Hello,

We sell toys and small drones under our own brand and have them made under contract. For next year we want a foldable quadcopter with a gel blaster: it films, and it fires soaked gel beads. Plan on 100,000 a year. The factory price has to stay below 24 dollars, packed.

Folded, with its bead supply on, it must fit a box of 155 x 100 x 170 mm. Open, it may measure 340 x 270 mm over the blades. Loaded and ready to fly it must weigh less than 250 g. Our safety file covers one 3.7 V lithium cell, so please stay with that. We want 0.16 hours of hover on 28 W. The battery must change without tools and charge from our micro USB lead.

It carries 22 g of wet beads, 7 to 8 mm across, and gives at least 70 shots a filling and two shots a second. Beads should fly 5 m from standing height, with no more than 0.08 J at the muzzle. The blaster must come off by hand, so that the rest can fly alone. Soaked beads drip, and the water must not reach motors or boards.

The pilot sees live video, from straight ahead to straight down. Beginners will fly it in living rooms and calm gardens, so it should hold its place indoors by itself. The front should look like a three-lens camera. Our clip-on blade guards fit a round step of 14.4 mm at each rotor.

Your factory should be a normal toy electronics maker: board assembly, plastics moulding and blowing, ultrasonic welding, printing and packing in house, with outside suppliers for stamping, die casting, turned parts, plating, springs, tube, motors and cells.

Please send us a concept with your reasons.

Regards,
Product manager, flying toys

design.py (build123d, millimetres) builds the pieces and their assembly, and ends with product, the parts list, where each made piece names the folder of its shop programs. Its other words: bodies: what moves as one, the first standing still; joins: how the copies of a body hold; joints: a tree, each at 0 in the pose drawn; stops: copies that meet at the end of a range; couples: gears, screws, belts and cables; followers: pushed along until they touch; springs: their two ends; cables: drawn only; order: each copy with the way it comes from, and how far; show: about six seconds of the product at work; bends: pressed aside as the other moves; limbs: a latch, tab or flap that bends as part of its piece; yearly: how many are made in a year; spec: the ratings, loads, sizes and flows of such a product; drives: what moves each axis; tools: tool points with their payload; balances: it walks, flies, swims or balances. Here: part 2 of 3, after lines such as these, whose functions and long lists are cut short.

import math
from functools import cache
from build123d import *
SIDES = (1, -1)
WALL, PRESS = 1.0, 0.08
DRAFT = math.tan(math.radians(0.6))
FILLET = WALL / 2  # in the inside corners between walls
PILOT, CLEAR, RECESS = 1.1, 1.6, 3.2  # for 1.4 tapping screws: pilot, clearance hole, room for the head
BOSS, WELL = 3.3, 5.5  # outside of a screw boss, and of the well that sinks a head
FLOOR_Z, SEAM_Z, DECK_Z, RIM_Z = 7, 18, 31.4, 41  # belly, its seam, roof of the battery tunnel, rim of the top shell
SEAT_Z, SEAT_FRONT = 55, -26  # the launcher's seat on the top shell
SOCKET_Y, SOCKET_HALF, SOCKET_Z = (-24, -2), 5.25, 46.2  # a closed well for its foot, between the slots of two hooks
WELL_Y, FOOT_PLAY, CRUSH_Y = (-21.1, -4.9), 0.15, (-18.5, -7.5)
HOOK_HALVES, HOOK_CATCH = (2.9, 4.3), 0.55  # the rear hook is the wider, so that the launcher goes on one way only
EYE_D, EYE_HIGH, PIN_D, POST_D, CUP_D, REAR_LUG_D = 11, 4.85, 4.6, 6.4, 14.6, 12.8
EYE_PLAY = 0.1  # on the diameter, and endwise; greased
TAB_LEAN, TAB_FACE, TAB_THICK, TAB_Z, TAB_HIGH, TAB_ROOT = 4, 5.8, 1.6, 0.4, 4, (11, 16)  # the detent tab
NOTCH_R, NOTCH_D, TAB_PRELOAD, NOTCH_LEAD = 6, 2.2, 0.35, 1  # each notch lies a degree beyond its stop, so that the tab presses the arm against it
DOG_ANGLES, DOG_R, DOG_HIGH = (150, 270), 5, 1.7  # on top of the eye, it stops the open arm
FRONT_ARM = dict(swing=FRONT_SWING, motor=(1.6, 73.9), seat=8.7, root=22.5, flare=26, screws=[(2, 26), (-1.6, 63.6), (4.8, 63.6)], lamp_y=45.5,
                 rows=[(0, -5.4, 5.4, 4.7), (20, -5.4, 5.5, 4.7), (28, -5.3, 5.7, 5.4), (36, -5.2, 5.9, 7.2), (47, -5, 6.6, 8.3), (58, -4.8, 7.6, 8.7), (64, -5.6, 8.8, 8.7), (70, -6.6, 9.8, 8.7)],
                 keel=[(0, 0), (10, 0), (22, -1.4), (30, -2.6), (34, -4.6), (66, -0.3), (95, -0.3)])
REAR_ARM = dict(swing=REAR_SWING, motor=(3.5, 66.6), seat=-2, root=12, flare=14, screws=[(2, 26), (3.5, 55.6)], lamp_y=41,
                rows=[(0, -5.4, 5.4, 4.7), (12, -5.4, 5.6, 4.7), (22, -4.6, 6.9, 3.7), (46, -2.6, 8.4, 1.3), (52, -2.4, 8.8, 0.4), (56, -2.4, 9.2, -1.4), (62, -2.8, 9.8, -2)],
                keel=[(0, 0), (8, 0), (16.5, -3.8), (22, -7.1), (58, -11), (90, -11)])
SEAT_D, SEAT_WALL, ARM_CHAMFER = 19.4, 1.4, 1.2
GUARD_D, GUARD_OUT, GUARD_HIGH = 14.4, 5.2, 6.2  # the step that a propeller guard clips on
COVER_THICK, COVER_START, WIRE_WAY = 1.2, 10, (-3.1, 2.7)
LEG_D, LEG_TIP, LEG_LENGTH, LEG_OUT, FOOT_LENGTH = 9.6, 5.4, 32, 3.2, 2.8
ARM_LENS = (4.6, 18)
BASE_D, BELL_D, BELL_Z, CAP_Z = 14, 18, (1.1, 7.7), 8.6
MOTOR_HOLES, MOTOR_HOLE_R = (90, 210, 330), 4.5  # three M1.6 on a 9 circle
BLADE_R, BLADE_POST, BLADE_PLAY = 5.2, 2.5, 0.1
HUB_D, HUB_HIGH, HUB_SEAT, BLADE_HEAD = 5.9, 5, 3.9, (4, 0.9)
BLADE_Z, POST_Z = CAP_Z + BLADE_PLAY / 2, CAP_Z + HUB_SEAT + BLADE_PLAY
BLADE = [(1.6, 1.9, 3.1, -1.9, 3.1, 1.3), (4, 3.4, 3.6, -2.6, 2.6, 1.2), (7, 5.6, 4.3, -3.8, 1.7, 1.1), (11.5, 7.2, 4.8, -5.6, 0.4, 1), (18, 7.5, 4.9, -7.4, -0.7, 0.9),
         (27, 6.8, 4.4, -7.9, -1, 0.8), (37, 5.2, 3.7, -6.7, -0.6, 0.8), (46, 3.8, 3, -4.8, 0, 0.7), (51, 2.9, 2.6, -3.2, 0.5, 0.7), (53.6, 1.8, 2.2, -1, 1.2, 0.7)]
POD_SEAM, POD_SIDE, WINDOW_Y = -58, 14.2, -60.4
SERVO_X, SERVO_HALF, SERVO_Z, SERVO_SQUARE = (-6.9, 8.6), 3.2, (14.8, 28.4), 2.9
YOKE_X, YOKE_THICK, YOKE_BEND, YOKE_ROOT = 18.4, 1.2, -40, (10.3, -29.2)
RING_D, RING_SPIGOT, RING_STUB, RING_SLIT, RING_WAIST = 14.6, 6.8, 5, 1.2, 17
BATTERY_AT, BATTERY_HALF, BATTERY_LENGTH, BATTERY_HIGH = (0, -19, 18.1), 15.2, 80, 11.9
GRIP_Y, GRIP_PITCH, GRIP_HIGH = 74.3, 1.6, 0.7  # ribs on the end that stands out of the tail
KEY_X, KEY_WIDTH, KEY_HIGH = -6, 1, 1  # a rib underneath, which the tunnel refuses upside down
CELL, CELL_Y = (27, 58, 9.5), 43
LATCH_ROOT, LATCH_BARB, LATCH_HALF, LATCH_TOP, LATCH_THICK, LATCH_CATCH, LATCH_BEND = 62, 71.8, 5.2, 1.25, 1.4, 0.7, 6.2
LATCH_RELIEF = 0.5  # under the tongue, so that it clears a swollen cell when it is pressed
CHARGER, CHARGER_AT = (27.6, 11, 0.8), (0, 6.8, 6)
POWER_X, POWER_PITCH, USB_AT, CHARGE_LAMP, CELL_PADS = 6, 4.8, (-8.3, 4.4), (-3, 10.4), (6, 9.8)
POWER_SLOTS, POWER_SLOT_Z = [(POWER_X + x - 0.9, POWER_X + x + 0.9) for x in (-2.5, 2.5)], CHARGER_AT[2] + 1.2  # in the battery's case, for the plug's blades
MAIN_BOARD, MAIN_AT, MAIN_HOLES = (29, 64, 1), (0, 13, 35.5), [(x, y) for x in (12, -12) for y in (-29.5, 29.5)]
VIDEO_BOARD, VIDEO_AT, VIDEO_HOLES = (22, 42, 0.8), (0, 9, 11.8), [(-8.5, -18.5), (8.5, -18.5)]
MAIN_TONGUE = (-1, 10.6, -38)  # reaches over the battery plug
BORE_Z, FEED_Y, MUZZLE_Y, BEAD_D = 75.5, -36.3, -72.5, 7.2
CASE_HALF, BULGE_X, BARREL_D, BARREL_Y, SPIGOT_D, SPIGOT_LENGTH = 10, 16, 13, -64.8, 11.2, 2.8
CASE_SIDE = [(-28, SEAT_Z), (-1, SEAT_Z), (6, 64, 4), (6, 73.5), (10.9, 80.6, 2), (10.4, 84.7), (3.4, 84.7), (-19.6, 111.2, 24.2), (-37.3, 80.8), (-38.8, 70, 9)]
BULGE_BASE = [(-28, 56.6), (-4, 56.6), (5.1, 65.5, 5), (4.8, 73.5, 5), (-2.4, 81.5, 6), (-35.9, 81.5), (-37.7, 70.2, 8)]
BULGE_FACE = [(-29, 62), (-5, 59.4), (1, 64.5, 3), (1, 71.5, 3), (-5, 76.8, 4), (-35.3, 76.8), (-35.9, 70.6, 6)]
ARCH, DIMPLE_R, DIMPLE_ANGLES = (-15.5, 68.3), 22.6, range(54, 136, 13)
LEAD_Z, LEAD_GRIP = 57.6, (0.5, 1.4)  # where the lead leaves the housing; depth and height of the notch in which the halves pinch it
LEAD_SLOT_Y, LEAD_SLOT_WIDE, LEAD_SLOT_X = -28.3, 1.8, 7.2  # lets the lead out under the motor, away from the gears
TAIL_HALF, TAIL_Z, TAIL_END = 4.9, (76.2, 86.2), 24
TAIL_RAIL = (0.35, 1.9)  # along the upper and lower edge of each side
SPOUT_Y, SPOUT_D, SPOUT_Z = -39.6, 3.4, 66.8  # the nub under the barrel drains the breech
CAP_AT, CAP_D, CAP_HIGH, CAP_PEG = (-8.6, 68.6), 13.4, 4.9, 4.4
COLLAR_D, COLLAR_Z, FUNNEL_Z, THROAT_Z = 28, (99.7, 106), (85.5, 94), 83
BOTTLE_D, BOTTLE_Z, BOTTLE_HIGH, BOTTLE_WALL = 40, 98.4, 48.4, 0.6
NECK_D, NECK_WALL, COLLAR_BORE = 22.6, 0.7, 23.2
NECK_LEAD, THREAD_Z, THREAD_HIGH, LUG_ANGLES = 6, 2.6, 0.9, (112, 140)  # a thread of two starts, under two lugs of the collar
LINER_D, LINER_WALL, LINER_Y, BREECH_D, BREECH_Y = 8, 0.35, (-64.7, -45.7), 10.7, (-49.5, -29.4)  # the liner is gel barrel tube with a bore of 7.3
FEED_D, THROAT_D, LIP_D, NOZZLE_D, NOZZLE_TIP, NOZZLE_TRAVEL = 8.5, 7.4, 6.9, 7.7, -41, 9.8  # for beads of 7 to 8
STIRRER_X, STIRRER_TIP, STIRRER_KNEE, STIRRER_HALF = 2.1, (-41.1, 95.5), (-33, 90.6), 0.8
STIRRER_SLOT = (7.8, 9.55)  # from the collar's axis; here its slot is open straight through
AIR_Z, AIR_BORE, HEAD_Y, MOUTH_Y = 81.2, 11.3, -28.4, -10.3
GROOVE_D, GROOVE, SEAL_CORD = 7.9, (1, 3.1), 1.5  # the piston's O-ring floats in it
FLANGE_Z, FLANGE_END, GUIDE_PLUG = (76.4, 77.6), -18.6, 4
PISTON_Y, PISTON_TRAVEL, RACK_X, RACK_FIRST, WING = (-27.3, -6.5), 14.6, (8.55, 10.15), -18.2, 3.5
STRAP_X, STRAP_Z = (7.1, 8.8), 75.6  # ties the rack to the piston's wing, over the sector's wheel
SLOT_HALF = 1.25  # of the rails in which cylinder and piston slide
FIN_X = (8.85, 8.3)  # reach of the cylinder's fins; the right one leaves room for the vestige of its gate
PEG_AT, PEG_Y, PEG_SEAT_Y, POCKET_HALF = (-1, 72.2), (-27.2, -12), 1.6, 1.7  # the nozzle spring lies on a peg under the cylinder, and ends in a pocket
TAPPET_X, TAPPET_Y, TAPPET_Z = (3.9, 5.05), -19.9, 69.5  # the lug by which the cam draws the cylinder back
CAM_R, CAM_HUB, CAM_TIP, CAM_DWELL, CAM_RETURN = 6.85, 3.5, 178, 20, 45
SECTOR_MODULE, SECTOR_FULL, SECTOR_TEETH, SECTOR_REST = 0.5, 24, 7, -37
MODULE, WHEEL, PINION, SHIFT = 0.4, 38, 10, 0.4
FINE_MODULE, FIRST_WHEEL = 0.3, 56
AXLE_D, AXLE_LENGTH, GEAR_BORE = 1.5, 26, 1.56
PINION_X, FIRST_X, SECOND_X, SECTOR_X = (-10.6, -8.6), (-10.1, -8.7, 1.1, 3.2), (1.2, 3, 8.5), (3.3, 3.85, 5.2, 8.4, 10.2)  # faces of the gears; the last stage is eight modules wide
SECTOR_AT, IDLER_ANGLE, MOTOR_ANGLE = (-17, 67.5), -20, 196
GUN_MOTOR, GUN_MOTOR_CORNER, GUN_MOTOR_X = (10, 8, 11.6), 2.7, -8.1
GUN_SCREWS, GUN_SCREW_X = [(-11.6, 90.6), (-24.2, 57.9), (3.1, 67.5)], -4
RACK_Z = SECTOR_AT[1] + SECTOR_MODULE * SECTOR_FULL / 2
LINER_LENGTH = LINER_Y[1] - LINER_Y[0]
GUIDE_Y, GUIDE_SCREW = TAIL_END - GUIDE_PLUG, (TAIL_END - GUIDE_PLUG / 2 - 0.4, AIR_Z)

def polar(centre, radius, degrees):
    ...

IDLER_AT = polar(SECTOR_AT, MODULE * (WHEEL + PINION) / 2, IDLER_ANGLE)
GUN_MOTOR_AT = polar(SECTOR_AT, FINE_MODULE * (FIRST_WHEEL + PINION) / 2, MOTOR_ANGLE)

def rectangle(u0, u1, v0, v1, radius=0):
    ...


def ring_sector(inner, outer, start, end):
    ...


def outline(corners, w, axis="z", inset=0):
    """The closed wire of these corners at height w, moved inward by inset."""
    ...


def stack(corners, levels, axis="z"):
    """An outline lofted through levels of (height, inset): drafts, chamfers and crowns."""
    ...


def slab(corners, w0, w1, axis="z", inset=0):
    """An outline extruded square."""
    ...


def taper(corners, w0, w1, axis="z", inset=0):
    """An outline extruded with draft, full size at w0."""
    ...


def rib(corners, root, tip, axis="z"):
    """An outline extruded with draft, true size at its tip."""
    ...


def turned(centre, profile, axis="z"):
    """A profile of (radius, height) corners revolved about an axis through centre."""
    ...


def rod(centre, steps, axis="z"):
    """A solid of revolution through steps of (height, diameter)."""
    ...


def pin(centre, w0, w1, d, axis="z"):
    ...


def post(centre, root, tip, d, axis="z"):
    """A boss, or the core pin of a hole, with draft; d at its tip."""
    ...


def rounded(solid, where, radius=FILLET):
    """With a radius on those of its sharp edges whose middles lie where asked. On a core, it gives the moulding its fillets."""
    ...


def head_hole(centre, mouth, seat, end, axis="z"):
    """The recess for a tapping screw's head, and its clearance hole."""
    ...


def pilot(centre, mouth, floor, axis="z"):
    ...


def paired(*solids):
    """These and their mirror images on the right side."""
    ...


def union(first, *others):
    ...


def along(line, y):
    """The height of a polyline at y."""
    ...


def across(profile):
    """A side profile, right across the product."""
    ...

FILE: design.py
def make_pivot_ring():
    """Along z, from the middle of the pod outward. Its square stub sits in the yoke, its spigot carries the pod. The pod's leads are laid in through the slit, which faces aft."""
    half, slit = SERVO_SQUARE / 2 + 0.05, RING_SLIT / 2
    keyhole = [(-half, -half), (half, -half), (half, -slit), (RING_D, -slit), (RING_D, slit), (half, slit), (half, half), (-half, half)]
    with BuildPart() as ring:
        with BuildSketch(Plane.XZ):
            Polygon((0, 9.8), (RING_SPIGOT / 2 - 0.5, 9.8), (RING_SPIGOT / 2 - 0.05, 10.3), (RING_SPIGOT / 2, POD_SIDE + 0.1), (4.6, POD_SIDE + 0.1), (4.6, 15.4),
                    (RING_D / 2 - 0.5, 15.4), (RING_D / 2, 15.9), (RING_D / 2, YOKE_X - 0.15), (0, YOKE_X - 0.15), align=None)
        revolve(axis=Axis.Z)
        with BuildSketch(Plane.XY.offset(YOKE_X - 0.15)):
            Rectangle(RING_STUB, RING_STUB)
        extrude(amount=2.2)
        add(stack(keyhole, [(9, 0), (RING_WAIST, 0.08), (YOKE_X + 1.8, 0.05), (YOKE_X + 2.1, -0.2)]), mode=Mode.SUBTRACT)  # its mouth is flared for the leads
    return ring.part


# Arms, drawn about their pivots

def arm_beam(arm, inset=0):
    sections = []
    for y, inner, outer, top in arm["rows"]:
        keel, edge = along(arm["keel"], y), ARM_CHAMFER - 0.5 * inset
        side = [(-(DRAFT * (z - keel) + inset + cut), z) for z, cut in ((-14 - inset, 0), (top - inset - edge, 0), (top - inset, edge))]
        sections.append(outline([*((outer + d, z) for d, z in side), *((inner - d, z) for d, z in reversed(side))], y, "y"))
    return Solid.make_loft(sections, ruled=True)


def arm_skin(arm, inset=0):
    (x, y), keel = arm["motor"], arm["keel"][-1][1]
    top = arm["seat"] - SEAT_WALL * bool(inset)
    seat = rod((x, y), [(keel - 3 - inset, SEAT_D + 0.06 - 2 * inset), (top - 0.5, SEAT_D - 0.2 - 2 * inset), (top, SEAT_D - 1.2 - 2 * inset)])
    return union(arm_beam(arm, inset), seat, post((x, y + GUARD_OUT), keel - 3 - inset, keel + GUARD_HIGH - inset, GUARD_D - 2 * inset))


def below_keel(arm, rise=0):
    return across([(-9, rise), *((y, z + rise) for y, z in arm["keel"][1:]), (100, -20), (-9, -20)])


def arm_rim(arm):
    """The lower edge of an arm's walls."""
    keel, root = arm["keel"], arm["root"]
    return [*((y, z) for y, z in keel if y < root - 0.2), (root - 0.2, along(keel, root)), *((y, along(keel, y) + COVER_THICK) for y in (root, *(y for y, _ in keel if y > root)))]


def cover_plan(arm):
    """Toward the eye the cover is only a tongue between the walls."""
    inner, outer = WIRE_WAY
    return [(inner, COVER_START), (outer, COVER_START), (outer, arm["root"]), (20, arm["root"]), (20, 110), (-20, 110), (-20, arm["root"]), (inner, arm["root"])]


def cover_screws(arm):
    """Where the heads bear."""
    return [(u, v, along(arm["keel"], v) + 1.4) for u, v in arm["screws"]]


def lens_place(arm):
    y = arm["lamp_y"]
    slope = math.degrees(math.atan(along(arm["keel"], y + 0.5) - along(arm["keel"], y - 0.5)))
    return Pos(arm["motor"][0] / 2 + 0.3, y, along(arm["keel"], y)) * Rot(slope, 0, 0)


def arm_channel(arm):
    """An arm: open below, with the eye and its two detent notches, the motor's seat and the notch for a guard."""
    (x, y), seat, keel = arm["motor"], arm["seat"], arm["keel"][-1][1]
    (inner, outer), flare = WIRE_WAY, arm["flare"]
    bosses = [post((u, v), 12, z + WALL, BOSS) for u, v, z in cover_screws(arm)]
    with BuildPart() as channel:
        add(arm_skin(arm))
        add([below_keel(arm), below_keel(arm, COVER_THICK) & slab(cover_plan(arm), -25, 10)], mode=Mode.SUBTRACT)
        add([rod((0, 0), [(0, EYE_D), (EYE_HIGH, EYE_D - 0.1)]), slab(ring_sector(POST_D / 2 + 0.2, DOG_R, *DOG_ANGLES), EYE_HIGH - 0.5, EYE_HIGH + DOG_HIGH)])
        guard_seat = rib(rectangle(x - 3.4, x + 3.4, y + 9.3, y + 15), 12, keel + COVER_THICK)
        add((arm_skin(arm, WALL) & taper([(inner, 5.8), (outer, 5.8), (outer, flare), (20, flare + 46), (20, 110), (-20, 110), (-20, flare + 56), (inner, flare)], -18, 12)) - [*bosses, guard_seat], mode=Mode.SUBTRACT)
        add([rod((0, 0), [(-1, PIN_D + EYE_PLAY - 0.06), (EYE_HIGH - 0.3, PIN_D + EYE_PLAY + 0.18), (EYE_HIGH + 0.1, PIN_D + 1)]),
             *(post(polar((0, 0), NOTCH_R, 180 + TAB_LEAN + turn), EYE_HIGH + DOG_HIGH + 1, -0.1, NOTCH_D) for turn in (-NOTCH_LEAD, arm["swing"] + NOTCH_LEAD)),
             taper(rectangle(-3, 2.6, 3.7, 7), -1, EYE_HIGH - 1.3),  # the leads dive into the cup here
             rib(rectangle(x - 2.2, x + 2.2, y + 10.4, y + 15), 12, keel + 2.3),
             rod((x, y), [(seat - 2, 4), (seat, 4), (seat, BASE_D + 0.2), (seat + 1, BASE_D + 0.4)]), slab(rectangle(x - 1.8, x + 1.8, y - 7.2, y - 4.4, 0.8), seat - 2, seat + 1),  # shaft end and base, motor leads
             *(pin(polar((x, y), MOTOR_HOLE_R, a), seat - 2, seat + 1, 1.8) for a in MOTOR_HOLES),
             *(pilot((u, v), z + WALL, z + 4.6) + post((u, v), z - 3, z + WALL, WELL - 0.2) for u, v, z in cover_screws(arm))], mode=Mode.SUBTRACT)
    return channel.part


def arm_cover(arm, leg):
    """The plate that closes an arm, with the window of its lamp, and a leg of that length."""
    (x, y), keel, (wide, long) = arm["motor"], arm["keel"][-1][1], ARM_LENS
    tip = LEG_TIP if leg > FOOT_LENGTH else LEG_D - 1
    with BuildPart() as cover:
        add(arm_skin(arm) & below_keel(arm, COVER_THICK - 0.05) & slab(cover_plan(arm), -25, 10, inset=0.1))
        add([post((u, v), z - 2.5, z + WALL, WELL - 0.3) for u, v, z in cover_screws(arm)])
        add(below_keel(arm), mode=Mode.SUBTRACT)
        add(rod((x, y + LEG_OUT), [(keel + 0.2, LEG_D), (keel - leg + 0.5, tip), (keel - leg, tip - 1)]))
        lens = lens_place(arm).position
        add([rod((x, y + LEG_OUT), [(keel + 2, LEG_D - 2), (keel - leg + 1.2, tip - 2.1)]), *(head_hole((u, v), z - 3, z, z + 2) for u, v, z in cover_screws(arm)),
             slab(rectangle(lens.X - wide / 2, lens.X + wide / 2, lens.Y - long / 2 - 0.1, lens.Y + long / 2 + 0.1, wide / 2), lens.Z - 3, lens.Z + 4, inset=-0.1)], mode=Mode.SUBTRACT)
    return cover.part


def other_hand(piece):
    with BuildPart() as mirrored:
        add(piece.mirror(Plane.YZ))
    return mirrored.part


@cache
def make_left_front_arm():
    return arm_channel(FRONT_ARM)


def make_right_front_arm():
    return other_hand(make_left_front_arm())


@cache
def make_right_rear_arm():
    return arm_channel(REAR_ARM)


def make_left_rear_arm():
    return other_hand(make_right_rear_arm())


@cache
def make_left_front_cover():
    return arm_cover(FRONT_ARM, LEG_LENGTH)


def make_right_front_cover():
    return other_hand(make_left_front_cover())


@cache
def make_right_rear_cover():
    return arm_cover(REAR_ARM, FOOT_LENGTH)


def make_left_rear_cover():
    return other_hand(make_right_rear_cover())


def make_arm_lens():
    """Its origin lies on the outside of the cover."""
    wide, long = ARM_LENS
    with BuildPart() as lens:
        with BuildSketch(Plane.XY.offset(-0.7)):
            SlotOverall(long, wide, rotation=90)
        extrude(amount=COVER_THICK + 0.7)
        fillet(lens.edges().group_by(Axis.Z)[0], 0.6)
        with BuildSketch(Plane.XY.offset(COVER_THICK - 0.04)):
            SlotOverall(long + 2, wide + 2, rotation=90)
        extrude(amount=1.1)
    return lens.part


@cache
def make_anticlockwise_blade():
    """Along +x from its pivot; the leading edge is toward +y."""
    sections = []
    for s, lead, lead_z, trail, trail_z, thick in BLADE:
        camber, edge = 0.025 * (lead - trail), 0.32
        nose, tail, middle = Vector(s, lead, lead_z), Vector(s, trail, trail_z), Vector(s, (lead + trail) / 2, (lead_z + trail_z) / 2 + camber)
        up, half = Vector(0, 0, edge), Vector(0, 0, thick / 2 + 0.03)
        sections.append(Wire([Edge.make_spline([nose + up, middle + half, tail + up]), Edge.make_line(tail + up, tail - up),
                              Edge.make_spline([tail - up, middle - half, nose - up]), Edge.make_line(nose - up, nose + up)]))
    with BuildPart() as blade:
        add(Solid.make_loft(sections))
        add(rod((0, 0), [(0, HUB_D - 0.1), (BLADE[0][2], HUB_D), (HUB_HIGH, HUB_D - 0.05)]))
        add(rod((0, 0), [(-0.1, BLADE_POST + 0.6), (0.15, BLADE_POST + BLADE_PLAY), (HUB_SEAT, BLADE_POST + BLADE_PLAY), (HUB_SEAT, BLADE_HEAD[0] + 0.25), (HUB_HIGH + 1, BLADE_HEAD[0] + 0.35)]), mode=Mode.SUBTRACT)
    return blade.part


def make_clockwise_blade():
    with BuildPart() as blade:
        add(make_anticlockwise_blade().mirror(Plane.XZ))
    return blade.part


# Battery, drawn from the middle of its front lower edge

def battery_plan():
    return rectangle(-BATTERY_HALF, BATTERY_HALF, 0, BATTERY_LENGTH, 1.4)


def make_battery_case():
    ledge = CHARGER_AT[2]
    latch_stop = BATTERY_HIGH + LATCH_TOP - LATCH_THICK - (BATTERY_LENGTH - LATCH_ROOT) * math.tan(math.radians(LATCH_BEND))
    with BuildPart() as case:
        add(taper(battery_plan(), BATTERY_HIGH, 0))
        add(paired(*(taper([(BATTERY_HALF - 0.5, y), (BATTERY_HALF + GRIP_HIGH, y), (BATTERY_HALF + GRIP_HIGH, y + 0.8), (BATTERY_HALF - 0.5, y + 1.3)], BATTERY_HIGH, 0.6)
                     for y in (GRIP_Y + GRIP_PITCH * k for k in range(3)))))
        add(slab([(1.5, 0.5), (1.5, 0), (3, -KEY_HIGH), (GRIP_Y, -KEY_HIGH), (GRIP_Y + 1, 0.5)], KEY_X - KEY_WIDTH / 2, KEY_X + KEY_WIDTH / 2, "x"))
        room = taper(rectangle(-BATTERY_HALF, BATTERY_HALF, 0, BATTERY_LENGTH, 1.8), BATTERY_HIGH + 0.5, WALL, inset=WALL)
        add(rounded(room, lambda at: at.Z < WALL + 0.1) - [*paired(*(rib(rectangle(11.6, 12.7, y, y + 3.5), 0, ledge) for y in (0, 8)), rib(rectangle(12.5, 16, 12.5, 13.5), 0, ledge + 3))], mode=Mode.SUBTRACT)
        add([*(rib(rectangle(*x, -1, 2), BATTERY_HIGH + 1, POWER_SLOT_Z) for x in POWER_SLOTS),  # slots for the blades
             slab(rectangle(-LATCH_HALF - 0.4, LATCH_HALF + 0.4, BATTERY_LENGTH - 2, BATTERY_LENGTH + 1), latch_stop, BATTERY_HIGH + 1),  # the latch dips into this notch and stops on its floor
             slab(rectangle(KEY_X + 2, 12, 22, 62, 1), -1, 0.05)], mode=Mode.SUBTRACT)
    return case.part


def make_battery_lid():
    """With the window of the charging socket, the lamp's hole and the latch."""
    end, under, barb = BATTERY_LENGTH + 1.5, LATCH_TOP - LATCH_THICK, DECK_Z + LATCH_CATCH - BATTERY_AT[2] - BATTERY_HIGH
    cell_end = CELL_Y + CELL[1] / 2
    relief = [(LATCH_ROOT, under), (cell_end, under + LATCH_RELIEF), (cell_end + 0.5, under + LATCH_RELIEF), (cell_end + 2, under)]
    with BuildPart() as lid:
        add(slab(battery_plan(), 0, WALL))
        add(paired(slab(rectangle(BATTERY_HALF - 2.15, BATTERY_HALF - 1.1, 1.2, 12), -0.9, 0.5), slab(rectangle(7, 13, BATTERY_LENGTH - 2.15, BATTERY_LENGTH - 1.1), -0.9, 0.5),
                   post((12.6, 10.6), 0.5, CHARGER_AT[2] + CHARGER[2] - BATTERY_HIGH, 1.8)))  # lips, and posts that hold the board down
        add([*paired(slab(rectangle(LATCH_HALF, LATCH_HALF + 1, LATCH_ROOT, BATTERY_LENGTH + 1), -1, 2)),
             slab(rectangle(USB_AT[0] - 4.4, USB_AT[0] + 4.4, USB_AT[1] - 1.9, USB_AT[1] + 1.9, 0.8), -2, 2), pin(CHARGE_LAMP, -1, 2, 1.4)], mode=Mode.SUBTRACT)
        add(slab([(LATCH_ROOT - 5, 0), (LATCH_ROOT - 3, under), (end, under), (end, LATCH_TOP + 1.2), (end - 0.3, LATCH_TOP + 1.5), (end - 1.1, LATCH_TOP + 1.5), (end - 1.3, LATCH_TOP),
                  (LATCH_ROOT - 3, LATCH_TOP), (LATCH_ROOT - 5, WALL)], -LATCH_HALF, LATCH_HALF, "x"))  # the tongue, with a ridge that the thumb pulls on
        add(slab(relief, -LATCH_HALF, LATCH_HALF, "x"), mode=Mode.SUBTRACT)
        add(slab([(LATCH_BARB - 3.6, 0.5), (LATCH_BARB, 0.5), (LATCH_BARB, barb), (LATCH_BARB - 0.6, barb), (LATCH_BARB - 3.6, LATCH_TOP)], -3, 3, "x"))
    return lid.part


def board_outline(size, tongue=None):
    """Anticlockwise; a tongue (x0, x1, y) stands out of its front edge."""
    corners = rectangle(-size[0] / 2, size[0] / 2, -size[1] / 2, size[1] / 2, 1)
    if tongue:
        x0, x1, y = tongue
        corners[1:1] = [(x0, -size[1] / 2, 1), (x0, y, 1), (x1, y, 1), (x1, -size[1] / 2, 1)]
    return corners


def circuit_board(size, holes, tongue=None):
    with BuildPart() as board:
        with BuildSketch():
            add(Face(outline(board_outline(size, tongue), 0)))
            if holes:
                with Locations(*holes):
                    Circle(CLEAR / 2, mode=Mode.SUBTRACT)
        extrude(amount=size[2])
    return board.part


def make_main_board():
    return circuit_board(MAIN_BOARD, MAIN_HOLES, MAIN_TONGUE)


def make_video_board():
    return circuit_board(VIDEO_BOARD, VIDEO_HOLES)


def make_charge_board():
    return circuit_board(CHARGER, [])


# Launcher

def launcher_body(inset=0):
    """The left side of the launcher's housing, or with an inset the room in it."""
    start, d = -1 - inset, 2 * inset
    case = stack(CASE_SIDE, [(start, inset - 0.03), (CASE_HALF - 0.6 - inset, inset + 0.2), (CASE_HALF - inset, inset + 0.8 - 0.58 * inset)], "x")
    bulge = Solid.make_loft([outline(BULGE_BASE, CASE_HALF - inset - 0.1, "x", inset), outline(BULGE_FACE, BULGE_X - inset, "x", inset)], ruled=True)
    funnel = rod((0, FEED_Y), [(BORE_Z + 1, 14 - d), (FUNNEL_Z[0] - 1.5, 15 - d), (FUNNEL_Z[1] + inset / 3, COLLAR_D - d), (COLLAR_Z[0] + inset, COLLAR_D - d)])
    barrel = pin((0, BORE_Z), BARREL_Y + inset, FEED_Y + 1 + inset, BARREL_D - d, "y")
    neck = Pos(0, -47.2, 77) * Rot(-30, 0, 0) * pin((0, 0), 0, 15, 11 - d)
    tail = taper(rectangle(0, TAIL_END + d, *TAIL_Z), start, TAIL_HALF - inset, "x", inset - 0.02)
    foot = taper(rectangle(WELL_Y[0] + FOOT_PLAY, WELL_Y[1] - FOOT_PLAY, SOCKET_Z + WALL + 0.2, SEAT_Z + 3), start, SOCKET_HALF - FOOT_PLAY - inset, "x", inset)
    if inset:  # the corners of the room are rounded
        case, bulge, tail, foot = (rounded(core, lambda at: at.X > core.bounding_box().max.X - 0.1) for core in (case, bulge, tail, foot))
        funnel = rounded(funnel, lambda at: abs(at.Z - FUNNEL_Z[1]) < 1, 2)
    return union(case, bulge, funnel, barrel, neck, tail, foot)

def launcher_skin():
    """The left side with its trim: sight rail, barrel rib, tail ridge and rails, raised panel and cap ring. The foot has crush ribs, and two hooks whose ramps draw it down on its seat."""
    top = BORE_Z + BARREL_D / 2
    trim = [slab(rectangle(BARREL_Y + 0.4, -48.5, top - 1, top + 1.4), -1, 2.2, "x"),
            *(slab([(-1, top + 1), (2.2, top + 1), (2.9, top + 1.8), (2.4, top + 2.6), (-1, top + 2.6)], y, y + long, "y") for y, long in ((-64.6, 6.2), (-57.3, 3.9), (-52.3, 4.3))),
            stack(rectangle(-63.4, -41.5, BORE_Z - 1.2, BORE_Z + 1.4, 1.2), [(5.8, 0), (7, 0.05), (7.5, 0.5)], "x"),
            slab([(3.8, -3), (0.9, TAIL_END - 0.4), (-1, TAIL_END - 0.4), (-1, -3)], 80, 95) & across([(-3, TAIL_Z[1] - 0.5), (TAIL_END, TAIL_Z[1] - 0.5), (TAIL_END, TAIL_Z[1] + 0.9), (-3, TAIL_Z[1] + 3.1)]),
            *(stack(rectangle(9, TAIL_END, z, z + TAIL_RAIL[1]), [(TAIL_HALF - 0.2, 0.05), (TAIL_HALF + TAIL_RAIL[0], 0.25)], "x") for z in (TAIL_Z[0], TAIL_Z[1] - TAIL_RAIL[1])),
            stack([(-30.6, 64.9), (-28.4, 62.4, 1), (-8, 60.2), (-13, 76.2)], [(BULGE_X - 0.3, 0), (BULGE_X + 0.6, 0.5)], "x"),
            rod(CAP_AT, [(BULGE_X - 0.5, CAP_D + 3), (BULGE_X + 1.5, CAP_D + 2.2)], "x"), rod((-18.8, 69.6), [(BULGE_X - 0.2, 3), (BULGE_X + 1.4, 2.8), (BULGE_X + 1.9, 1.7)], "x")]
    hook = [(0.1, SEAT_Z + 0.5), (1.1, SEAT_Z + 0.5), (1.1, SOCKET_Z - 2), (0.2, SOCKET_Z - 2), (-HOOK_CATCH, SOCKET_Z - 0.7), (-HOOK_CATCH, SOCKET_Z - 0.33), (0.1, SOCKET_Z + 0.15)]
    sole = SOCKET_Z + WALL + 0.3
    crush = [(0.6, sole), (FOOT_PLAY + 0.1, sole), (-PRESS / 2, sole + 0.7), (-PRESS / 2 - (SEAT_Z - sole) * DRAFT, SEAT_Z + 0.5), (0.6, SEAT_Z + 0.5)]  # from the well's wall inward
    for y, end, half, way in zip(SOCKET_Y, WELL_Y, HOOK_HALVES, SIDES):
        trim += [taper([(y + way * u, z) for u, z in hook], 0, half, "x"), slab([(end + way * u, z) for u, z in crush], -1, 0.5, "x")]
    trim += [slab([(SOCKET_HALF - u, z) for u, z in crush], y - 0.4, y + 0.4, "y") for y in CRUSH_Y]
    return union(launcher_body(), *trim)


def stirrer_outline(back=0, gap=0):
    """The finger on the cylinder that breaks the arches of the beads; drawn back, and with a gap round it, the way that it needs."""
    (tip_y, tip_z), (knee_y, knee_z), half, foot = STIRRER_TIP, STIRRER_KNEE, STIRRER_HALF + gap, AIR_Z + AIR_BORE / 2 + 0.2
    slope = math.degrees(math.atan2(tip_z - knee_z, tip_y - knee_y))
    nose = polar(STIRRER_TIP, half, slope)
    under = [(*polar(nose, half, slope + 90), 0.9 * half), (knee_y - 0.2, knee_z - half + 0.1), (HEAD_Y + 1.1, knee_z - half), (HEAD_Y + 0.1, foot + 1.1), (HEAD_Y + 0.1, foot)]
    over = [(HEAD_Y + 6, foot), (HEAD_Y + 2.4, knee_z + half - 0.1), (knee_y + 0.3, knee_z + half), (*polar(nose, half, slope - 90), 0.9 * half)]
    return [*under, *((y + back, *rest) for y, *rest in over)]


def launcher_half(left):
    """One half, drawn as a left one: rails and stops for cylinder and piston, seats for barrel and breech, axle bosses and a cradle for one end of the motor.

    A hood keeps spilt water off the motor and a floor keeps it out of the foot; it leaves by the drain in front.
    """
    wall_x, rail_x, (my, mz), (wide, high, long) = BULGE_X + 1, 7.05, GUN_MOTOR_AT, GUN_MOTOR
    under, over, back, outer_x = AIR_Z - SLOT_HALF, AIR_Z + SLOT_HALF, PISTON_Y[1] + PISTON_TRAVEL, 0.1 - FIRST_X[0]
    (peg_x, peg_z), rack_x = PEG_AT, RACK_X[1] + 0.15
    ribs = [rib([(HEAD_Y - 1.2, over), (12, over), (12, over + 2), (1, over + 2), (1, over + WALL), (HEAD_Y - 1.2, over + WALL)], wall_x, rail_x, "x"),
            *(rib(rectangle(*ends, under - 0.5, over + 0.5), wall_x, rail_x, "x") for ends in ((HEAD_Y - 1.2, HEAD_Y - 0.15), (back, 12))),
            rib(rectangle(-46, -31.6, 81, 82.1), wall_x, -3, "x") - pin((0, FEED_Y), 79, 83, BREECH_D + 0.05),
            rib(rectangle(BREECH_Y[0] + 0.5, BREECH_Y[0] + 1.7, BORE_Z - 7, 82.1), wall_x, -3, "x") - pin((0, BORE_Z), -52, -40, BREECH_D + 0.1, "y"),
            rib(rectangle(SOCKET_Y[0] + 2, SOCKET_Y[1] - 2, SEAT_Z, SEAT_Z + 0.9), SOCKET_HALF + 1, -3, "x"),
            post(SECTOR_AT, wall_x, SECTOR_X[-1] + 0.1 if left else outer_x, 4, "x"), post(IDLER_AT, wall_x, SECOND_X[-1] + 0.1 if left else outer_x, 3.6, "x")]
    holes = [pin((0, BORE_Z), MUZZLE_Y, BARREL_Y + 2, LINER_D + 0.1, "y"), slab(rectangle(-30, -27, SEAT_Z - 1, SEAT_Z + 2), -1, 1.4, "x"),  # barrel, drain
             pin((0, SPOUT_Y), SPOUT_Z - 0.2, BORE_Z, SPOUT_D + 0.1),
             pin((0, AIR_Z), -5, MOUTH_Y + NOZZLE_TRAVEL + 0.1, AIR_BORE + 2.2, "y") & slab(rectangle(-5, 5, -6, 1), AIR_Z + 4, AIR_Z + 8),  # room for the cylinder's mouth
             *(post(at, 0, AXLE_LENGTH / 2 + 0.2, AXLE_D, "x") for at in (SECTOR_AT, IDLER_AT)),
             post(CAP_AT, BULGE_X + 2, BULGE_X + 0.2, CAP_D + 0.2, "x"), *(pin(polar(CAP_AT, CAP_PEG, a), BULGE_X - 2, BULGE_X + 2, 2, "x") for a in (45, 225)),
             *(Pos(0, *polar(ARCH, DIMPLE_R, a)) * Rot(a - 90, 0, 0) * slab(rectangle(-0.9, 0.9, -1.5, 1.3, 0.85), CASE_HALF - 0.6, CASE_HALF + 1, "x") for a in DIMPLE_ANGLES),
             *(slab(rectangle(y, y + long, BORE_Z + 2.1, BORE_Z + 3.2, 0.5), 3.5, 8, "x") for y, long in ((-62, 4.2), (-53.6, 4), (-44.4, 2.6)))]
    ribs += [pin(polar(ARCH, DIMPLE_R - 0.1, a), CASE_HALF - 1.7, CASE_HALF, 5.4, "x") for a in DIMPLE_ANGLES]  # pads behind the dimples
    can = rectangle(my - wide / 2, my + wide / 2, mz - high / 2, mz + high / 2, GUN_MOTOR_CORNER)
    mouth, floor, gear_room = (-5.2, GUN_MOTOR_X + long + 0.1, 16.4) if left else (5.4, 0.1 - GUN_MOTOR_X, 17.8)
    cradle = (taper(can, wall_x, mouth, "x", inset=-1.35) - rib(can, mouth - 1, floor, "x") - taper(can, floor - 1, wall_x + 1, "x", inset=0.7)
              - post(SECTOR_AT, mouth - 1, wall_x + 1, gear_room, "x"))
    ribs += [cradle, rib(rectangle(my - 7.6, my - 5.8, mz - 2, mz + 1), wall_x, max(mouth, 2), "x")]
    low, top = peg_z - POCKET_HALF, peg_z + POCKET_HALF  # of the nozzle spring's pocket
    seat = [(PEG_SEAT_Y + u, z) for u, z in ((-2.8, low - WALL), (3.1, low - WALL), (3.1, low), (1.4, low), (1.4, top - 0.1), (0.03, top - 0.1), (0.03, low), (-2.8, low))]
    if left:
        stop = HEAD_Y + 4 + NOZZLE_TRAVEL
        ribs += [rib(rectangle(-33, stop + 1, under - 2.2, under), wall_x, rail_x, "x"), rib(rectangle(stop, stop + 1, under - 0.5, over + 0.5), wall_x, rail_x, "x"),
                 rib(rectangle(stop, 1.5, under - 2.2, under + 0.8), wall_x, STRAP_X[1] + 0.15, "x"),
                 rib(rectangle(-29, 3, FLANGE_Z[0] - 1.25, FLANGE_Z[0] - 0.15), wall_x, rack_x, "x"),  # the rack's flange runs between these two
                 rib(seat, wall_x, peg_x - POCKET_HALF, "x"), rib(rectangle(PEG_SEAT_Y - 2.8, 6, peg_z - 0.4, peg_z + 0.5), wall_x, peg_x + POCKET_HALF, "x"),
                 rib(rectangle(PEG_SEAT_Y + 2, 6, low - WALL + 0.1, low - 0.1), wall_x, -1, "x")]  # seat and side of the spring's pocket, tied to the rear wall
        ribs += [rod(at, [(wall_x, BOSS + 1.8), (0, BOSS + 1.2)], "x") for at in GUN_SCREWS]
        holes += [rib(stirrer_outline(NOZZLE_TRAVEL, 0.2), -1, STIRRER_X + 1.2, "x") & slab(rectangle(-27, -20, 85, 95), -1, 5, "x"),
                  rib(rectangle(LEAD_SLOT_Y - LEAD_SLOT_WIDE / 2, LEAD_SLOT_Y + LEAD_SLOT_WIDE / 2, mz - high / 2 - 1.4, mz - 1), -1, LEAD_SLOT_X, "x"),
                  *(pilot(at, GUN_SCREW_X, GUN_SCREW_X + 4.5, "x") for at in GUN_SCREWS)]
    else:
        ribs += [rib(rectangle(HEAD_Y - 1.2, 12, under - WALL, under), wall_x, rail_x, "x"), post(GUN_MOTOR_AT, wall_x, 0.2 - PINION_X[0], 1.8, "x"),
                 rib([(-7.6, low - WALL), (PEG_SEAT_Y - 3, low - WALL), (PEG_SEAT_Y - 3, low), (-7.6, low)], wall_x, 0.1, "x"),  # a trough for the nozzle spring, and the lid of its pocket
                 rib(rectangle(-7.6, PEG_SEAT_Y + 1.4, low - 0.5, top - 0.6), wall_x, POCKET_HALF - peg_x + 0.1, "x"),
                 rib(rectangle(PEG_SEAT_Y - 1.8, PEG_SEAT_Y + 1.4, top - 0.8, top + 1.1), wall_x, POCKET_HALF - peg_x + 0.1, "x"),
                 rib(rectangle(PEG_SEAT_Y - 1.8, PEG_SEAT_Y + 1.4, top + 0.1, top + 1.05), wall_x, 0.1, "x"),
                 *(post(at, wall_x, -GUN_SCREW_X, WELL, "x") for at in GUN_SCREWS)]
        holes += [slab(rectangle(-1.6, 3, LEAD_Z - LEAD_GRIP[1] / 2, LEAD_Z + LEAD_GRIP[1] / 2), -1, LEAD_GRIP[0], "x"), pin(GUIDE_SCREW, 0, TAIL_HALF + 1, CLEAR, "x"),
                  *(head_hole(at, wall_x + 1, 1.1 - GUN_SCREW_X, -1 - GUN_SCREW_X, "x") for at in GUN_SCREWS)]
    with BuildPart() as half:
        add(launcher_skin())
        if left:
            add(pin((0, BORE_Z), BARREL_Y - SPIGOT_LENGTH, BARREL_Y + 0.5, SPIGOT_D, "y"))  # muzzle and collar are glued to this half alone, so that the other comes off
        add([launcher_body(WALL) - ribs, slab(rectangle(-90, 40, 30, 120), -20, 0, "x")], mode=Mode.SUBTRACT)
        if left:
            add([*(rod(at, [(0, BOSS), (GUN_SCREW_X, BOSS - 0.2)], "x") for at in GUN_SCREWS),
                 rib(seat, 2, peg_x - POCKET_HALF, "x"),
                 cradle & rib(rectangle(my - wide, my + wide, mz, mz + high), 1, mouth - 1, "x")])  # the spring's seat, and the hood
        add(holes, mode=Mode.SUBTRACT)
    return half.part


def make_left_launcher_half():
    return launcher_half(True)


def make_right_launcher_half():
    return other_hand(launcher_half(False))


def make_cross_cap():
    """The bright cross on a bulge: a cone with four pockets round a boss. Its wide bar lies along x, and is cored from behind."""
    with BuildPart() as cap:
        with BuildSketch(Plane.XZ):
            Polygon((0, 0), (CAP_D / 2, 0), (CAP_D / 2 - 0.1, 1.1), (CAP_D / 2 - 2.1, CAP_HIGH), (0, CAP_HIGH), align=None)
        revolve(axis=Axis.Z)
        for x in (1, -1):
            for y in (1, -1):
                floor, mouth = [(0.8, 2.3), (9, 3.8), (9, 9), (0.8, 9)], [(0.5, 1.4), (9, 1.4), (9, 9), (0.5, 9)]
                add(Solid.make_loft([outline([(x * u, y * v) for u, v in corners], z) for corners, z in ((floor, 1), (mouth, CAP_HIGH + 0.1))], ruled=True), mode=Mode.SUBTRACT)
        add(rod((0, 0), [(0.5, 6.4), (CAP_HIGH - 1.7, 6), (CAP_HIGH - 1.2, 4.8)]))
        add(stack(rectangle(-4.4, 4.4, -1.2, 1.2), [(-0.1, 0), (CAP_HIGH - 1.6, 0.7)]), mode=Mode.SUBTRACT)
        add([rod(polar((0, 0), CAP_PEG, a), [(0.3, 1.9), (-1.2, 1.9), (-1.5, 1.4)]) for a in (90, 270)])
    return cap.part


def make_muzzle():
    """Along z from its mouth."""
    length, socket = BARREL_Y - MUZZLE_Y, 3
    with BuildPart() as muzzle:
        with BuildSketch(Plane.XZ):
            Polygon((4.3, 0), (5.3, 0), (6.7, length - 2.4), (6.85, length), (SPIGOT_D / 2 + 0.2, length), (SPIGOT_D / 2 + 0.02, length - 0.4), (SPIGOT_D / 2 + 0.02, length - socket),
                    (LINER_D / 2 + 0.1, length - socket), align=None)
        revolve(axis=Axis.Z)
    return muzzle.part


def thread_ridge(root, crest, z, start, end):
    """A run of the bottle's thread between two angles; at angle 0 its middle lies at height z."""
    buried = root + math.copysign(0.2, root - crest)
    section = Face(outline([(buried, -0.8), (crest, -0.3), (crest, 0.3), (buried, 0.8)], 0, "y"))
    ridge = Solid.sweep(section, Wire([Edge.make_helix(NECK_LEAD, NECK_LEAD * (end - start) / 360, root)]), is_frenet=True)
    return [Pos(0, 0, z + NECK_LEAD * start / 360) * Rot(0, 0, start + turn) * ridge for turn in (0, 180)]


def lug_slots(bottom=FUNNEL_Z[0]):
    """The way of the two blades that form the undersides of the collar's lugs."""
    (start, end), neck = LUG_ANGLES, COLLAR_BORE / 2
    top = BOTTLE_Z + THREAD_Z + 1 + NECK_LEAD * (start + end) / 720
    return [rib(ring_sector(neck - 0.2, neck + THREAD_HIGH + 0.1, start + turn - 2, end + turn + 2), bottom, top)
            + rib(ring_sector(neck, COLLAR_D / 2 - 0.6, start + turn - 2.5, end + turn + 2.5), bottom, COLLAR_Z[0]) for turn in (0, 180)]


def make_collar():
    """The collar that the bottle screws into, with the funnel that leads the beads to the breech, and the slot for the stirrer."""
    seat, bore, neck = COLLAR_D / 2 - WALL - 0.05, FEED_D / 2, COLLAR_BORE / 2
    crest = neck + THREAD_HIGH
    with BuildPart() as collar:
        with BuildSketch(Plane.XZ):
            Polygon((bore, THROAT_Z), (bore + WALL, THROAT_Z), (bore + WALL + 0.1, FUNNEL_Z[0] - 0.4), (seat - 0.6, FUNNEL_Z[1] + 0.6), (seat - 0.1, FUNNEL_Z[1] + 1.4), (seat, COLLAR_Z[0]),
                    (COLLAR_D / 2, COLLAR_Z[0]), (COLLAR_D / 2 - 0.12, COLLAR_Z[1]), (crest + 0.07, COLLAR_Z[1]), (crest, COLLAR_Z[0] + 1.1), (neck, COLLAR_Z[0] + 0.2), (neck, BOTTLE_Z - 0.08),
                    (neck - 1.4, BOTTLE_Z - 0.08), (neck - 1.5, FUNNEL_Z[1] + 1), (bore + 0.05, FUNNEL_Z[0] + 0.2), align=None)
        revolve(axis=Axis.Z)
        add(lug_slots(), mode=Mode.SUBTRACT)
        add(Pos(0, -FEED_Y) * (slab(stirrer_outline(NOZZLE_TRAVEL, 0.2), STIRRER_X - 1.05, STIRRER_X + 1.05, "x")
                               & slab(rectangle(FEED_Y, -20, STIRRER_KNEE[1] - STIRRER_HALF - 0.2, BOTTLE_Z), 0, 5, "x")), mode=Mode.SUBTRACT)
        add(slab(rectangle(STIRRER_X - 1.05, STIRRER_X + 1.05, *STIRRER_SLOT), FUNNEL_Z[0], BOTTLE_Z - 1), mode=Mode.SUBTRACT)  # blunts the ends of the slot
        add(thread_ridge(crest + 0.1, neck, BOTTLE_Z + THREAD_Z + 1, *LUG_ANGLES))
    return collar.part


def bottle_profile(inset=0, mouth=0):
    r, neck = BOTTLE_D / 2 - inset, NECK_D / 2 - NECK_WALL * bool(inset)
    return [(0, mouth), (neck, mouth), (neck, 7.8 + inset, 0.8 + inset), (r, 10.8 + inset, 4.8 - inset), (r, BOTTLE_HIGH - inset, 8 - inset),
            (7.5, BOTTLE_HIGH - inset, 3 - inset), (4.5, BOTTLE_HIGH - 1.5 - inset, 5 + inset), (0, BOTTLE_HIGH - 1.5 - inset)]


def bottle_skin(mouth=0):
    return union(turned((0, 0), bottle_profile(mouth=mouth)), *thread_ridge(NECK_D / 2, NECK_D / 2 + THREAD_HIGH, THREAD_Z, 30, 170))


def make_bottle():
    """Mouth down."""
    with BuildPart() as bottle:
        add(bottle_skin())
        add(turned((0, 0), bottle_profile(BOTTLE_WALL, -1)), mode=Mode.SUBTRACT)
    return bottle.part


def make_barrel_liner():
    with BuildPart() as liner:
        with BuildSketch():
            Circle(LINER_D / 2)
            Circle(LINER_D / 2 - LINER_WALL, mode=Mode.SUBTRACT)
        extrude(amount=LINER_LENGTH)
    return liner.part


def liner_seat(reach=1):
    return rod((0, BORE_Z), [(BREECH_Y[0] - reach, LINER_D + 0.14), (BREECH_Y[0], LINER_D + 0.14), (LINER_Y[1], LINER_D + 0.05)], "y")


def nozzle_seat(reach=1):
    """The nozzle's bore, the cone that it shuts on, and the throat in which a bead waits behind the lip."""
    cone = NOZZLE_TIP - (NOZZLE_D - THROAT_D) / 2
    return rod((0, BORE_Z), [(LINER_Y[1], LIP_D), (LINER_Y[1] + 0.6, LIP_D), (LINER_Y[1] + 1.6, THROAT_D - 0.1), (cone, THROAT_D), (cone + (FEED_D - THROAT_D) / 2, FEED_D),
                             (BREECH_Y[1], FEED_D + 0.22), (BREECH_Y[1] + reach, FEED_D + 0.22)], "y")


def make_breech():
    """The tee in which a bead drops in front of the nozzle. The spout under it lets the beads' water out, ahead of the motor."""
    with BuildPart() as breech:
        add(pin((0, BORE_Z), *BREECH_Y, BREECH_D, "y") & stack(rectangle(-6, 6, BREECH_Y[0], BREECH_Y[1] - 0.01), [(BORE_Z - 6, 0.07), (BORE_Z, 0), (BORE_Z + 6, 0.07)]))
        add([rod((0, FEED_Y), [(BORE_Z, BREECH_D - 0.05), (THROAT_Z, BREECH_D - 0.2)]), rod((0, SPOUT_Y), [(BORE_Z - 3, SPOUT_D), (SPOUT_Z + 0.3, SPOUT_D - 0.12), (SPOUT_Z, SPOUT_D - 0.6)])])
        add([liner_seat(), nozzle_seat(), rod((0, FEED_Y), [(BORE_Z + 0.1, FEED_D - 0.1), (BORE_Z + 1, FEED_D), (THROAT_Z + 1, FEED_D + 0.14)]),
             pin((0, SPOUT_Y), SPOUT_Z - 1, BORE_Z, SPOUT_D - 2)], mode=Mode.SUBTRACT)
    return breech.part


def make_cylinder():
    """The air cylinder with its nozzle, which slide as one on fins in the rails. Under it are the peg of the spring that shuts it and the lug by which the cam opens it, on top the stirrer."""
    (peg_x, peg_z), ceiling = PEG_AT, SECTOR_AT[1] + CAM_R + 0.3
    tappet = [(HEAD_Y, ceiling + 0.1), (TAPPET_Y, ceiling), (TAPPET_Y, TAPPET_Z), (TAPPET_Y + 1.6, TAPPET_Z + 0.02), (TAPPET_Y + 5, ceiling), (TAPPET_Y + 8, 77), (HEAD_Y, 77)]
    plate = [(peg_x - 1.8, peg_z - 1.7), (peg_x + 1.8, peg_z - 1.7), (peg_x + 1.8, ceiling + 0.1), (TAPPET_X[0] + 0.5, ceiling + 0.1), (TAPPET_X[0] + 0.5, 77), (peg_x - 1.8, 77)]
    with BuildPart() as cylinder:
        add(rod((0, AIR_Z), [(HEAD_Y, AIR_BORE + 2.3), (MOUTH_Y - 0.3, AIR_BORE + 1.96), (MOUTH_Y, AIR_BORE + 1.5)], "y"))
        add([post((0, BORE_Z), PEG_Y[0], NOZZLE_TIP, NOZZLE_D, "y"), slab(plate, HEAD_Y, PEG_Y[0], "y"),
             rod(PEG_AT, [(PEG_Y[0], 2.55), (PEG_Y[0] + 1.2, 2.5), (PEG_Y[0] + 1.8, 2.3), (PEG_Y[1] - 0.5, 2), (PEG_Y[1], 1.4)], "y")])  # its root grips the spring
        add(slab(stirrer_outline(), 0, 5, "x") & stack(rectangle(STIRRER_X - 0.85, STIRRER_X + 0.85, 80, 100), [(STIRRER_TIP[0] - 2, 0.16), (HEAD_Y, 0), (HEAD_Y + 8, 0.09)], "y"))
        add(slab(tappet, *TAPPET_X, "x") & stack(rectangle(*TAPPET_X, 60, 80), [(HEAD_Y - 1, 0.01), (MOUTH_Y, 0.18)], "y"))
        add([taper(rectangle(*x, AIR_Z - 1.1, AIR_Z + 1.1), HEAD_Y, end, "y") for x, end in (((6.2, FIN_X[0]), HEAD_Y + 4), ((-FIN_X[1], -6.2), MOUTH_Y - 0.4))])
        add([rod((0, AIR_Z), [(PISTON_Y[0], AIR_BORE - 0.16), (MOUTH_Y - 0.4, AIR_BORE + 0.16), (MOUTH_Y + 0.1, AIR_BORE + 0.6)], "y"), post((0, BORE_Z), NOZZLE_TIP - 1, HEAD_Y + 0.1, 4.6, "y"),
             pin((0, BORE_Z), HEAD_Y - 1, HEAD_Y + 2, 4.4, "y") & pin((0, AIR_Z), HEAD_Y - 1, HEAD_Y + 2, AIR_BORE - 0.4, "y")], mode=Mode.SUBTRACT)
    return cylinder.part


def piston_bore(reach=1):
    return post((0, AIR_Z), PISTON_Y[1] + reach, PISTON_Y[0] + 1.3, 5.5, "y")


def make_piston():
    """With two wings in the rails, and the rack beside the cylinder. The rack's second tooth is left out, so that the sector can enter.

    The O-ring is the intake valve: as the piston is drawn, air passes under it and through two notches in the crown; in the shot it lies on the rear land and seals.
    """
    (crown_y, rear), pitch, flank = PISTON_Y, math.pi * SECTOR_MODULE, math.tan(math.radians(20))
    root, tip, thick = RACK_Z + 1.25 * SECTOR_MODULE, RACK_Z - SECTOR_MODULE, pitch / 2 - 0.1
    teeth = []
    for k in [*range(SECTOR_TEETH - 1, 1, -1), 0]:
        y = RACK_FIRST - k * pitch
        wide = thick + (1.2 if k == 0 else 0)
        teeth += [(y - (root - RACK_Z) * flank, root), (y + SECTOR_MODULE * flank, tip), (y + wide - SECTOR_MODULE * flank, tip), (y + wide + (root - RACK_Z) * flank, root)]
    (low, top), land, (front, back) = FLANGE_Z, AIR_BORE - 0.4, (crown_y + u for u in GROOVE)
    rack = [*teeth, (teeth[-1][0], STRAP_Z + 0.2), (FLANGE_END + 1.2, top), (teeth[0][0], top)]
    strap = [(teeth[0][0] + 0.2, STRAP_Z), (rear - 3.9, STRAP_Z), (rear, AIR_Z - 1.1), (rear, AIR_Z + 1.1), (rear - WING, AIR_Z + 1.1), (rear - WING - 2, top), (teeth[0][0] + 0.2, top)]
    with BuildPart() as piston:
        add(rod((0, AIR_Z), [(crown_y, AIR_BORE - 1), (crown_y + 0.3, land), (front - 0.1, land), (front, GROOVE_D), (back, GROOVE_D), (back + 0.05, land), (back + 0.95, land), (back + 1.15, 7.5), (rear, 7.5)], "y"))
        add([slab(rectangle(-0.8, 0.8, crown_y - 1, front + 0.1), AIR_Z + way * GROOVE_D / 2, AIR_Z + way * AIR_BORE) for way in SIDES], mode=Mode.SUBTRACT)
        add(slab(rectangle(-STRAP_X[1], STRAP_X[0] + 0.5, AIR_Z - 1.1, AIR_Z + 1.1), rear - WING, rear, "y"))
        add([slab(side, *x, "x") & stack(rectangle(*x, -40, 0), [(tip - 1, 0.06), (top, 0.01), (AIR_Z + 2, 0.07)]) for side, x in ((strap, STRAP_X), (rack, RACK_X))])
        add(slab(rectangle(RACK_X[1] - 0.5, RACK_X[1] + 1.1, low, top), teeth[0][0] + 0.1, FLANGE_END, "y"))  # a flange that runs in a groove of the housing
        add(piston_bore(), mode=Mode.SUBTRACT)
    return piston.part


def make_spring_guide():
    """Along z from the tail's open end, which it plugs. It brings the main spring in when the housing is closed, and a cross screw holds it."""
    half_wide, half_high = TAIL_HALF - WALL - 0.1, (TAIL_Z[1] - TAIL_Z[0]) / 2 - WALL - 0.08
    with BuildPart() as guide:
        add(stack(rectangle(-half_high, half_high, 0, GUIDE_PLUG), [(-half_wide, 0.3), (0.3 - half_wide, 0.04), (0, 0), (half_wide - 0.3, 0.04), (half_wide, 0.3)], "x"))
        add(rod((0, 0), [(GUIDE_PLUG - 0.5, 3.9), (GUIDE_PLUG + 27, 3.3), (GUIDE_PLUG + 28, 2.2)]))
        add(pilot((0, TAIL_END - GUIDE_SCREW[0]), -half_wide, 1, "x"), mode=Mode.SUBTRACT)
    return guide.part


def toothed(teeth, module, shift, z0, z1, cut=None):
    """Involute teeth of 20 degrees, the first on +x; the wheels give most of the backlash. cut: only so many of them."""
    r, thinner = teeth * module / 2, 0.04 if teeth == PINION else 0.18
    base, root, tip = r * math.cos(math.radians(20)), r - module * (1.25 - shift), r + module * (1 + shift)
    involute = lambda radius: math.tan(a := math.acos(min(base / radius, 1))) - a
    half = lambda radius: math.degrees((math.pi / 2 + 2 * shift * math.tan(math.radians(20)) - thinner) / teeth + involute(r) - involute(radius))
    spot = lambda radius, degrees: Vector(*polar((0, 0), radius, degrees), z0)
    start = max(base, root)
    radii, edges, count = (start, (start + tip) / 2, tip), [], cut or teeth
    for k in range(count):
        middle, following = 360 * k / teeth, 360 * (k + 1) / teeth if k < count - 1 else 360
        for way in SIDES:
            edges.append(Edge.make_three_point_arc(*(spot(q, middle + way * half(q)) for q in radii)))
            if start > root:
                edges.append(Edge.make_line(*(spot(q, middle + way * half(q)) for q in (root, start))))
        edges += [Edge.make_line(spot(tip, middle - half(tip)), spot(tip, middle + half(tip))),
                  Edge.make_three_point_arc(spot(root, middle + half(root)), spot(root - (following - middle > 90), (middle + following) / 2), spot(root, following - half(root)))]
    return Solid.extrude(Face(Wire(edges)), (0, 0, z1 - z0))


def make_motor_pinion():
    with BuildPart() as pinion:
        add(toothed(PINION, FINE_MODULE, SHIFT, *PINION_X))
        add(pin((0, 0), -15, 0, 0.97) & slab(rectangle(-1, 0.3, -1, 1), -15, 0), mode=Mode.SUBTRACT)  # with a flat
    return pinion.part


def make_first_gear():
    """It idles on the sector's axle."""
    with BuildPart() as gear:
        add([toothed(FIRST_WHEEL, FINE_MODULE, -SHIFT, *FIRST_X[:2]), post((0, 0), *FIRST_X[1:3], 5.2), toothed(PINION, MODULE, SHIFT, *FIRST_X[2:])])
        Cylinder(GEAR_BORE / 2, 30, mode=Mode.SUBTRACT)
    return gear.part


def make_second_gear():
    with BuildPart() as gear:
        add([toothed(WHEEL, MODULE, -SHIFT, *SECOND_X[:2]), toothed(PINION, MODULE, SHIFT, *SECOND_X[1:])])
        Cylinder(GEAR_BORE / 2, 30, mode=Mode.SUBTRACT)
    return gear.part


def cam_outline():
    """Its raked face draws the lug back, its rim dwells while a bead drops, and its spiral lets the lug's corner forward again."""
    rise, hub = TAPPET_Z - SECTOR_AT[1], CAM_HUB / 2
    reach = math.sqrt(CAM_R ** 2 - rise ** 2)
    spiral = []
    for k in range(8):
        back = reach * (1 - k / 7)
        lag = math.degrees(math.atan2(rise, back) - math.atan2(rise, reach))
        spiral.append(polar((0, 0), math.hypot(back, rise), CAM_TIP + CAM_DWELL + CAM_RETURN * k / 7 + lag))
    with BuildLine() as line:
        Polyline(spiral[-1], polar((0, 0), hub - 0.6, CAM_TIP + 170), polar((0, 0), hub - 0.15, CAM_TIP + 65), polar((0, 0), CAM_R, CAM_TIP))
        ThreePointArc(*(polar((0, 0), CAM_R, CAM_TIP + CAM_DWELL * k / 2) for k in range(3)))
        Spline(*spiral)
    return Face(line.wire())


def make_sector_gear():
    """The cam, the wheel and the seven teeth that draw the piston. In each turn the cam loads a bead, then the teeth cock and let go."""
    hub_x, cam_x, *faces = SECTOR_X
    with BuildPart() as gear:
        add([pin((0, 0), hub_x, faces[0], CAM_HUB), Solid.extrude(Pos(0, 0, cam_x) * cam_outline(), (0, 0, faces[0] - cam_x))])
        add([toothed(WHEEL, MODULE, -SHIFT, *faces[:2]), toothed(SECTOR_FULL, SECTOR_MODULE, 0, *faces[1:], SECTOR_TEETH)])
        add(turned((0, 0), [(2.1, faces[0] + 1.4, FILLET), (3.3, faces[0] + 1.4, FILLET), (3.4, faces[2] + 0.1), (2, faces[2] + 0.1)]), mode=Mode.SUBTRACT)  # cored between hub and rim
        Cylinder(GEAR_BORE / 2, 30, mode=Mode.SUBTRACT)
    return gear.part


MAIN_SPRING = dict(wire=0.5, outer=5.2, active_coils=34, free_length=67, fitted_length=round(GUIDE_Y - PISTON_Y[0] - 1.3, 2))
NOZZLE_SPRING = dict(wire=0.35, outer=3.2, active_coils=38, free_length=43, fitted_length=round(PEG_SEAT_Y - PEG_Y[0], 2))


def coil(spring):
    with BuildPart() as tube:
        with BuildSketch():
            Circle(spring["outer"] / 2)
            Circle(spring["outer"] / 2 - spring["wire"], mode=Mode.SUBTRACT)
        extrude(amount=spring["fitted_length"])
    return tube.part


def make_main_spring():
    return coil(MAIN_SPRING)


def make_nozzle_spring():
    return coil(NOZZLE_SPRING)


# Bought parts

def pan_screw(d, length, head, high, tip):
    with BuildPart() as screw:
        with BuildSketch(Plane.XZ):
            Polygon((0, -length), (tip[0] / 2, -length), (d / 2, tip[1] - length), (d / 2, 0), (head / 2, 0), (head / 2, 0.55 * high), (0.35 * head, high), (0, high), align=None)
        revolve(axis=Axis.Z)
        with BuildSketch(Plane.XY.offset(high)):
            Rectangle(0.55 * head, 0.35)
            Rectangle(0.35, 0.55 * head)
        extrude(amount=-0.6 * high, mode=Mode.SUBTRACT)
    return screw.part


def make_shell_screw():
    return pan_screw(1.4, 5, 2.7, 1.16, (0.3, 1.12))


def make_short_screw():
    return pan_screw(1.4, 4, 2.7, 1.16, (0.3, 1.12))


def make_motor_screw():
    return pan_screw(1.6, 3, 3.2, 1.3, (1.2, 0.19))


def make_blade_screw():
    return pan_screw(1.6, 4, *BLADE_HEAD, (1.2, 0.19))


def make_motor_base():
    with BuildPart() as base:
        add(rod((0, 0), [(0, BASE_D), (2.1, BASE_D), (2.1, 5.2), (6.6, 5.2)]))
        add([pin((0, 0), -1, 8, 4), *(pin(polar((0, 0), MOTOR_HOLE_R, a), -1, 2.2, 1.6) for a in MOTOR_HOLES), slab(rectangle(-1.8, 1.8, -8, -4.4), -1, 3)], mode=Mode.SUBTRACT)
    return base.part


def make_motor_stator():
    """Nine wound teeth."""
    with BuildPart() as stator:
        add(turned((0, 0), [(2.6, 2.3), (6.6, 2.3), (6.6, 3), (7.5, 3), (7.5, 6), (6.6, 6), (6.6, 6.7), (2.6, 6.7)]))
        with PolarLocations(6, 9):
            Box(4.4, 0.7, 20, mode=Mode.SUBTRACT)
    return stator.part


def make_motor_bearing():
    with BuildPart() as bearing:
        add(turned((0, 0), rectangle(1.02, 2, 0, 2)))
    return bearing.part


def make_motor_bell():
    """The steel ring with its twelve magnets."""
    with BuildPart() as bell:
        add(turned((0, 0), [(7.7, BELL_Z[0]), (BELL_D / 2, BELL_Z[0], 0.3), (BELL_D / 2, BELL_Z[1], 0.4), (7.7, BELL_Z[1])]))
        with Locations((0, 0, 4)), PolarLocations(7.8, 12):
            Box(1, 0.6, 6, mode=Mode.SUBTRACT)
    return bell.part


def make_motor_cap():
    """The spoked top of the bell, with the shaft and the two posts for the blades."""
    posts = [(BLADE_R, 0), (-BLADE_R, 0)]
    with BuildPart() as cap:
        add(rod((0, 0), [(7.1, 15.4), (BELL_Z[1], 15.4), (BELL_Z[1], BELL_D - 1), (CAP_Z, BELL_D - 2.4)]))
        add([pin(polar((0, 0), 4.9, a), 6, 10, 4) for a in (60, 120, 240, 300)], mode=Mode.SUBTRACT)
        add([rod((0, 0), [(-0.8, 3), (-0.2, 3), (-0.2, 2), (CAP_Z + 2, 2), (CAP_Z + 2.4, 1.3)]), *(pin(at, CAP_Z - 0.5, POST_Z, BLADE_POST) for at in posts)])
        add([pin(at, CAP_Z - 0.5, 14, 1.6) for at in posts], mode=Mode.SUBTRACT)
    return cap.part
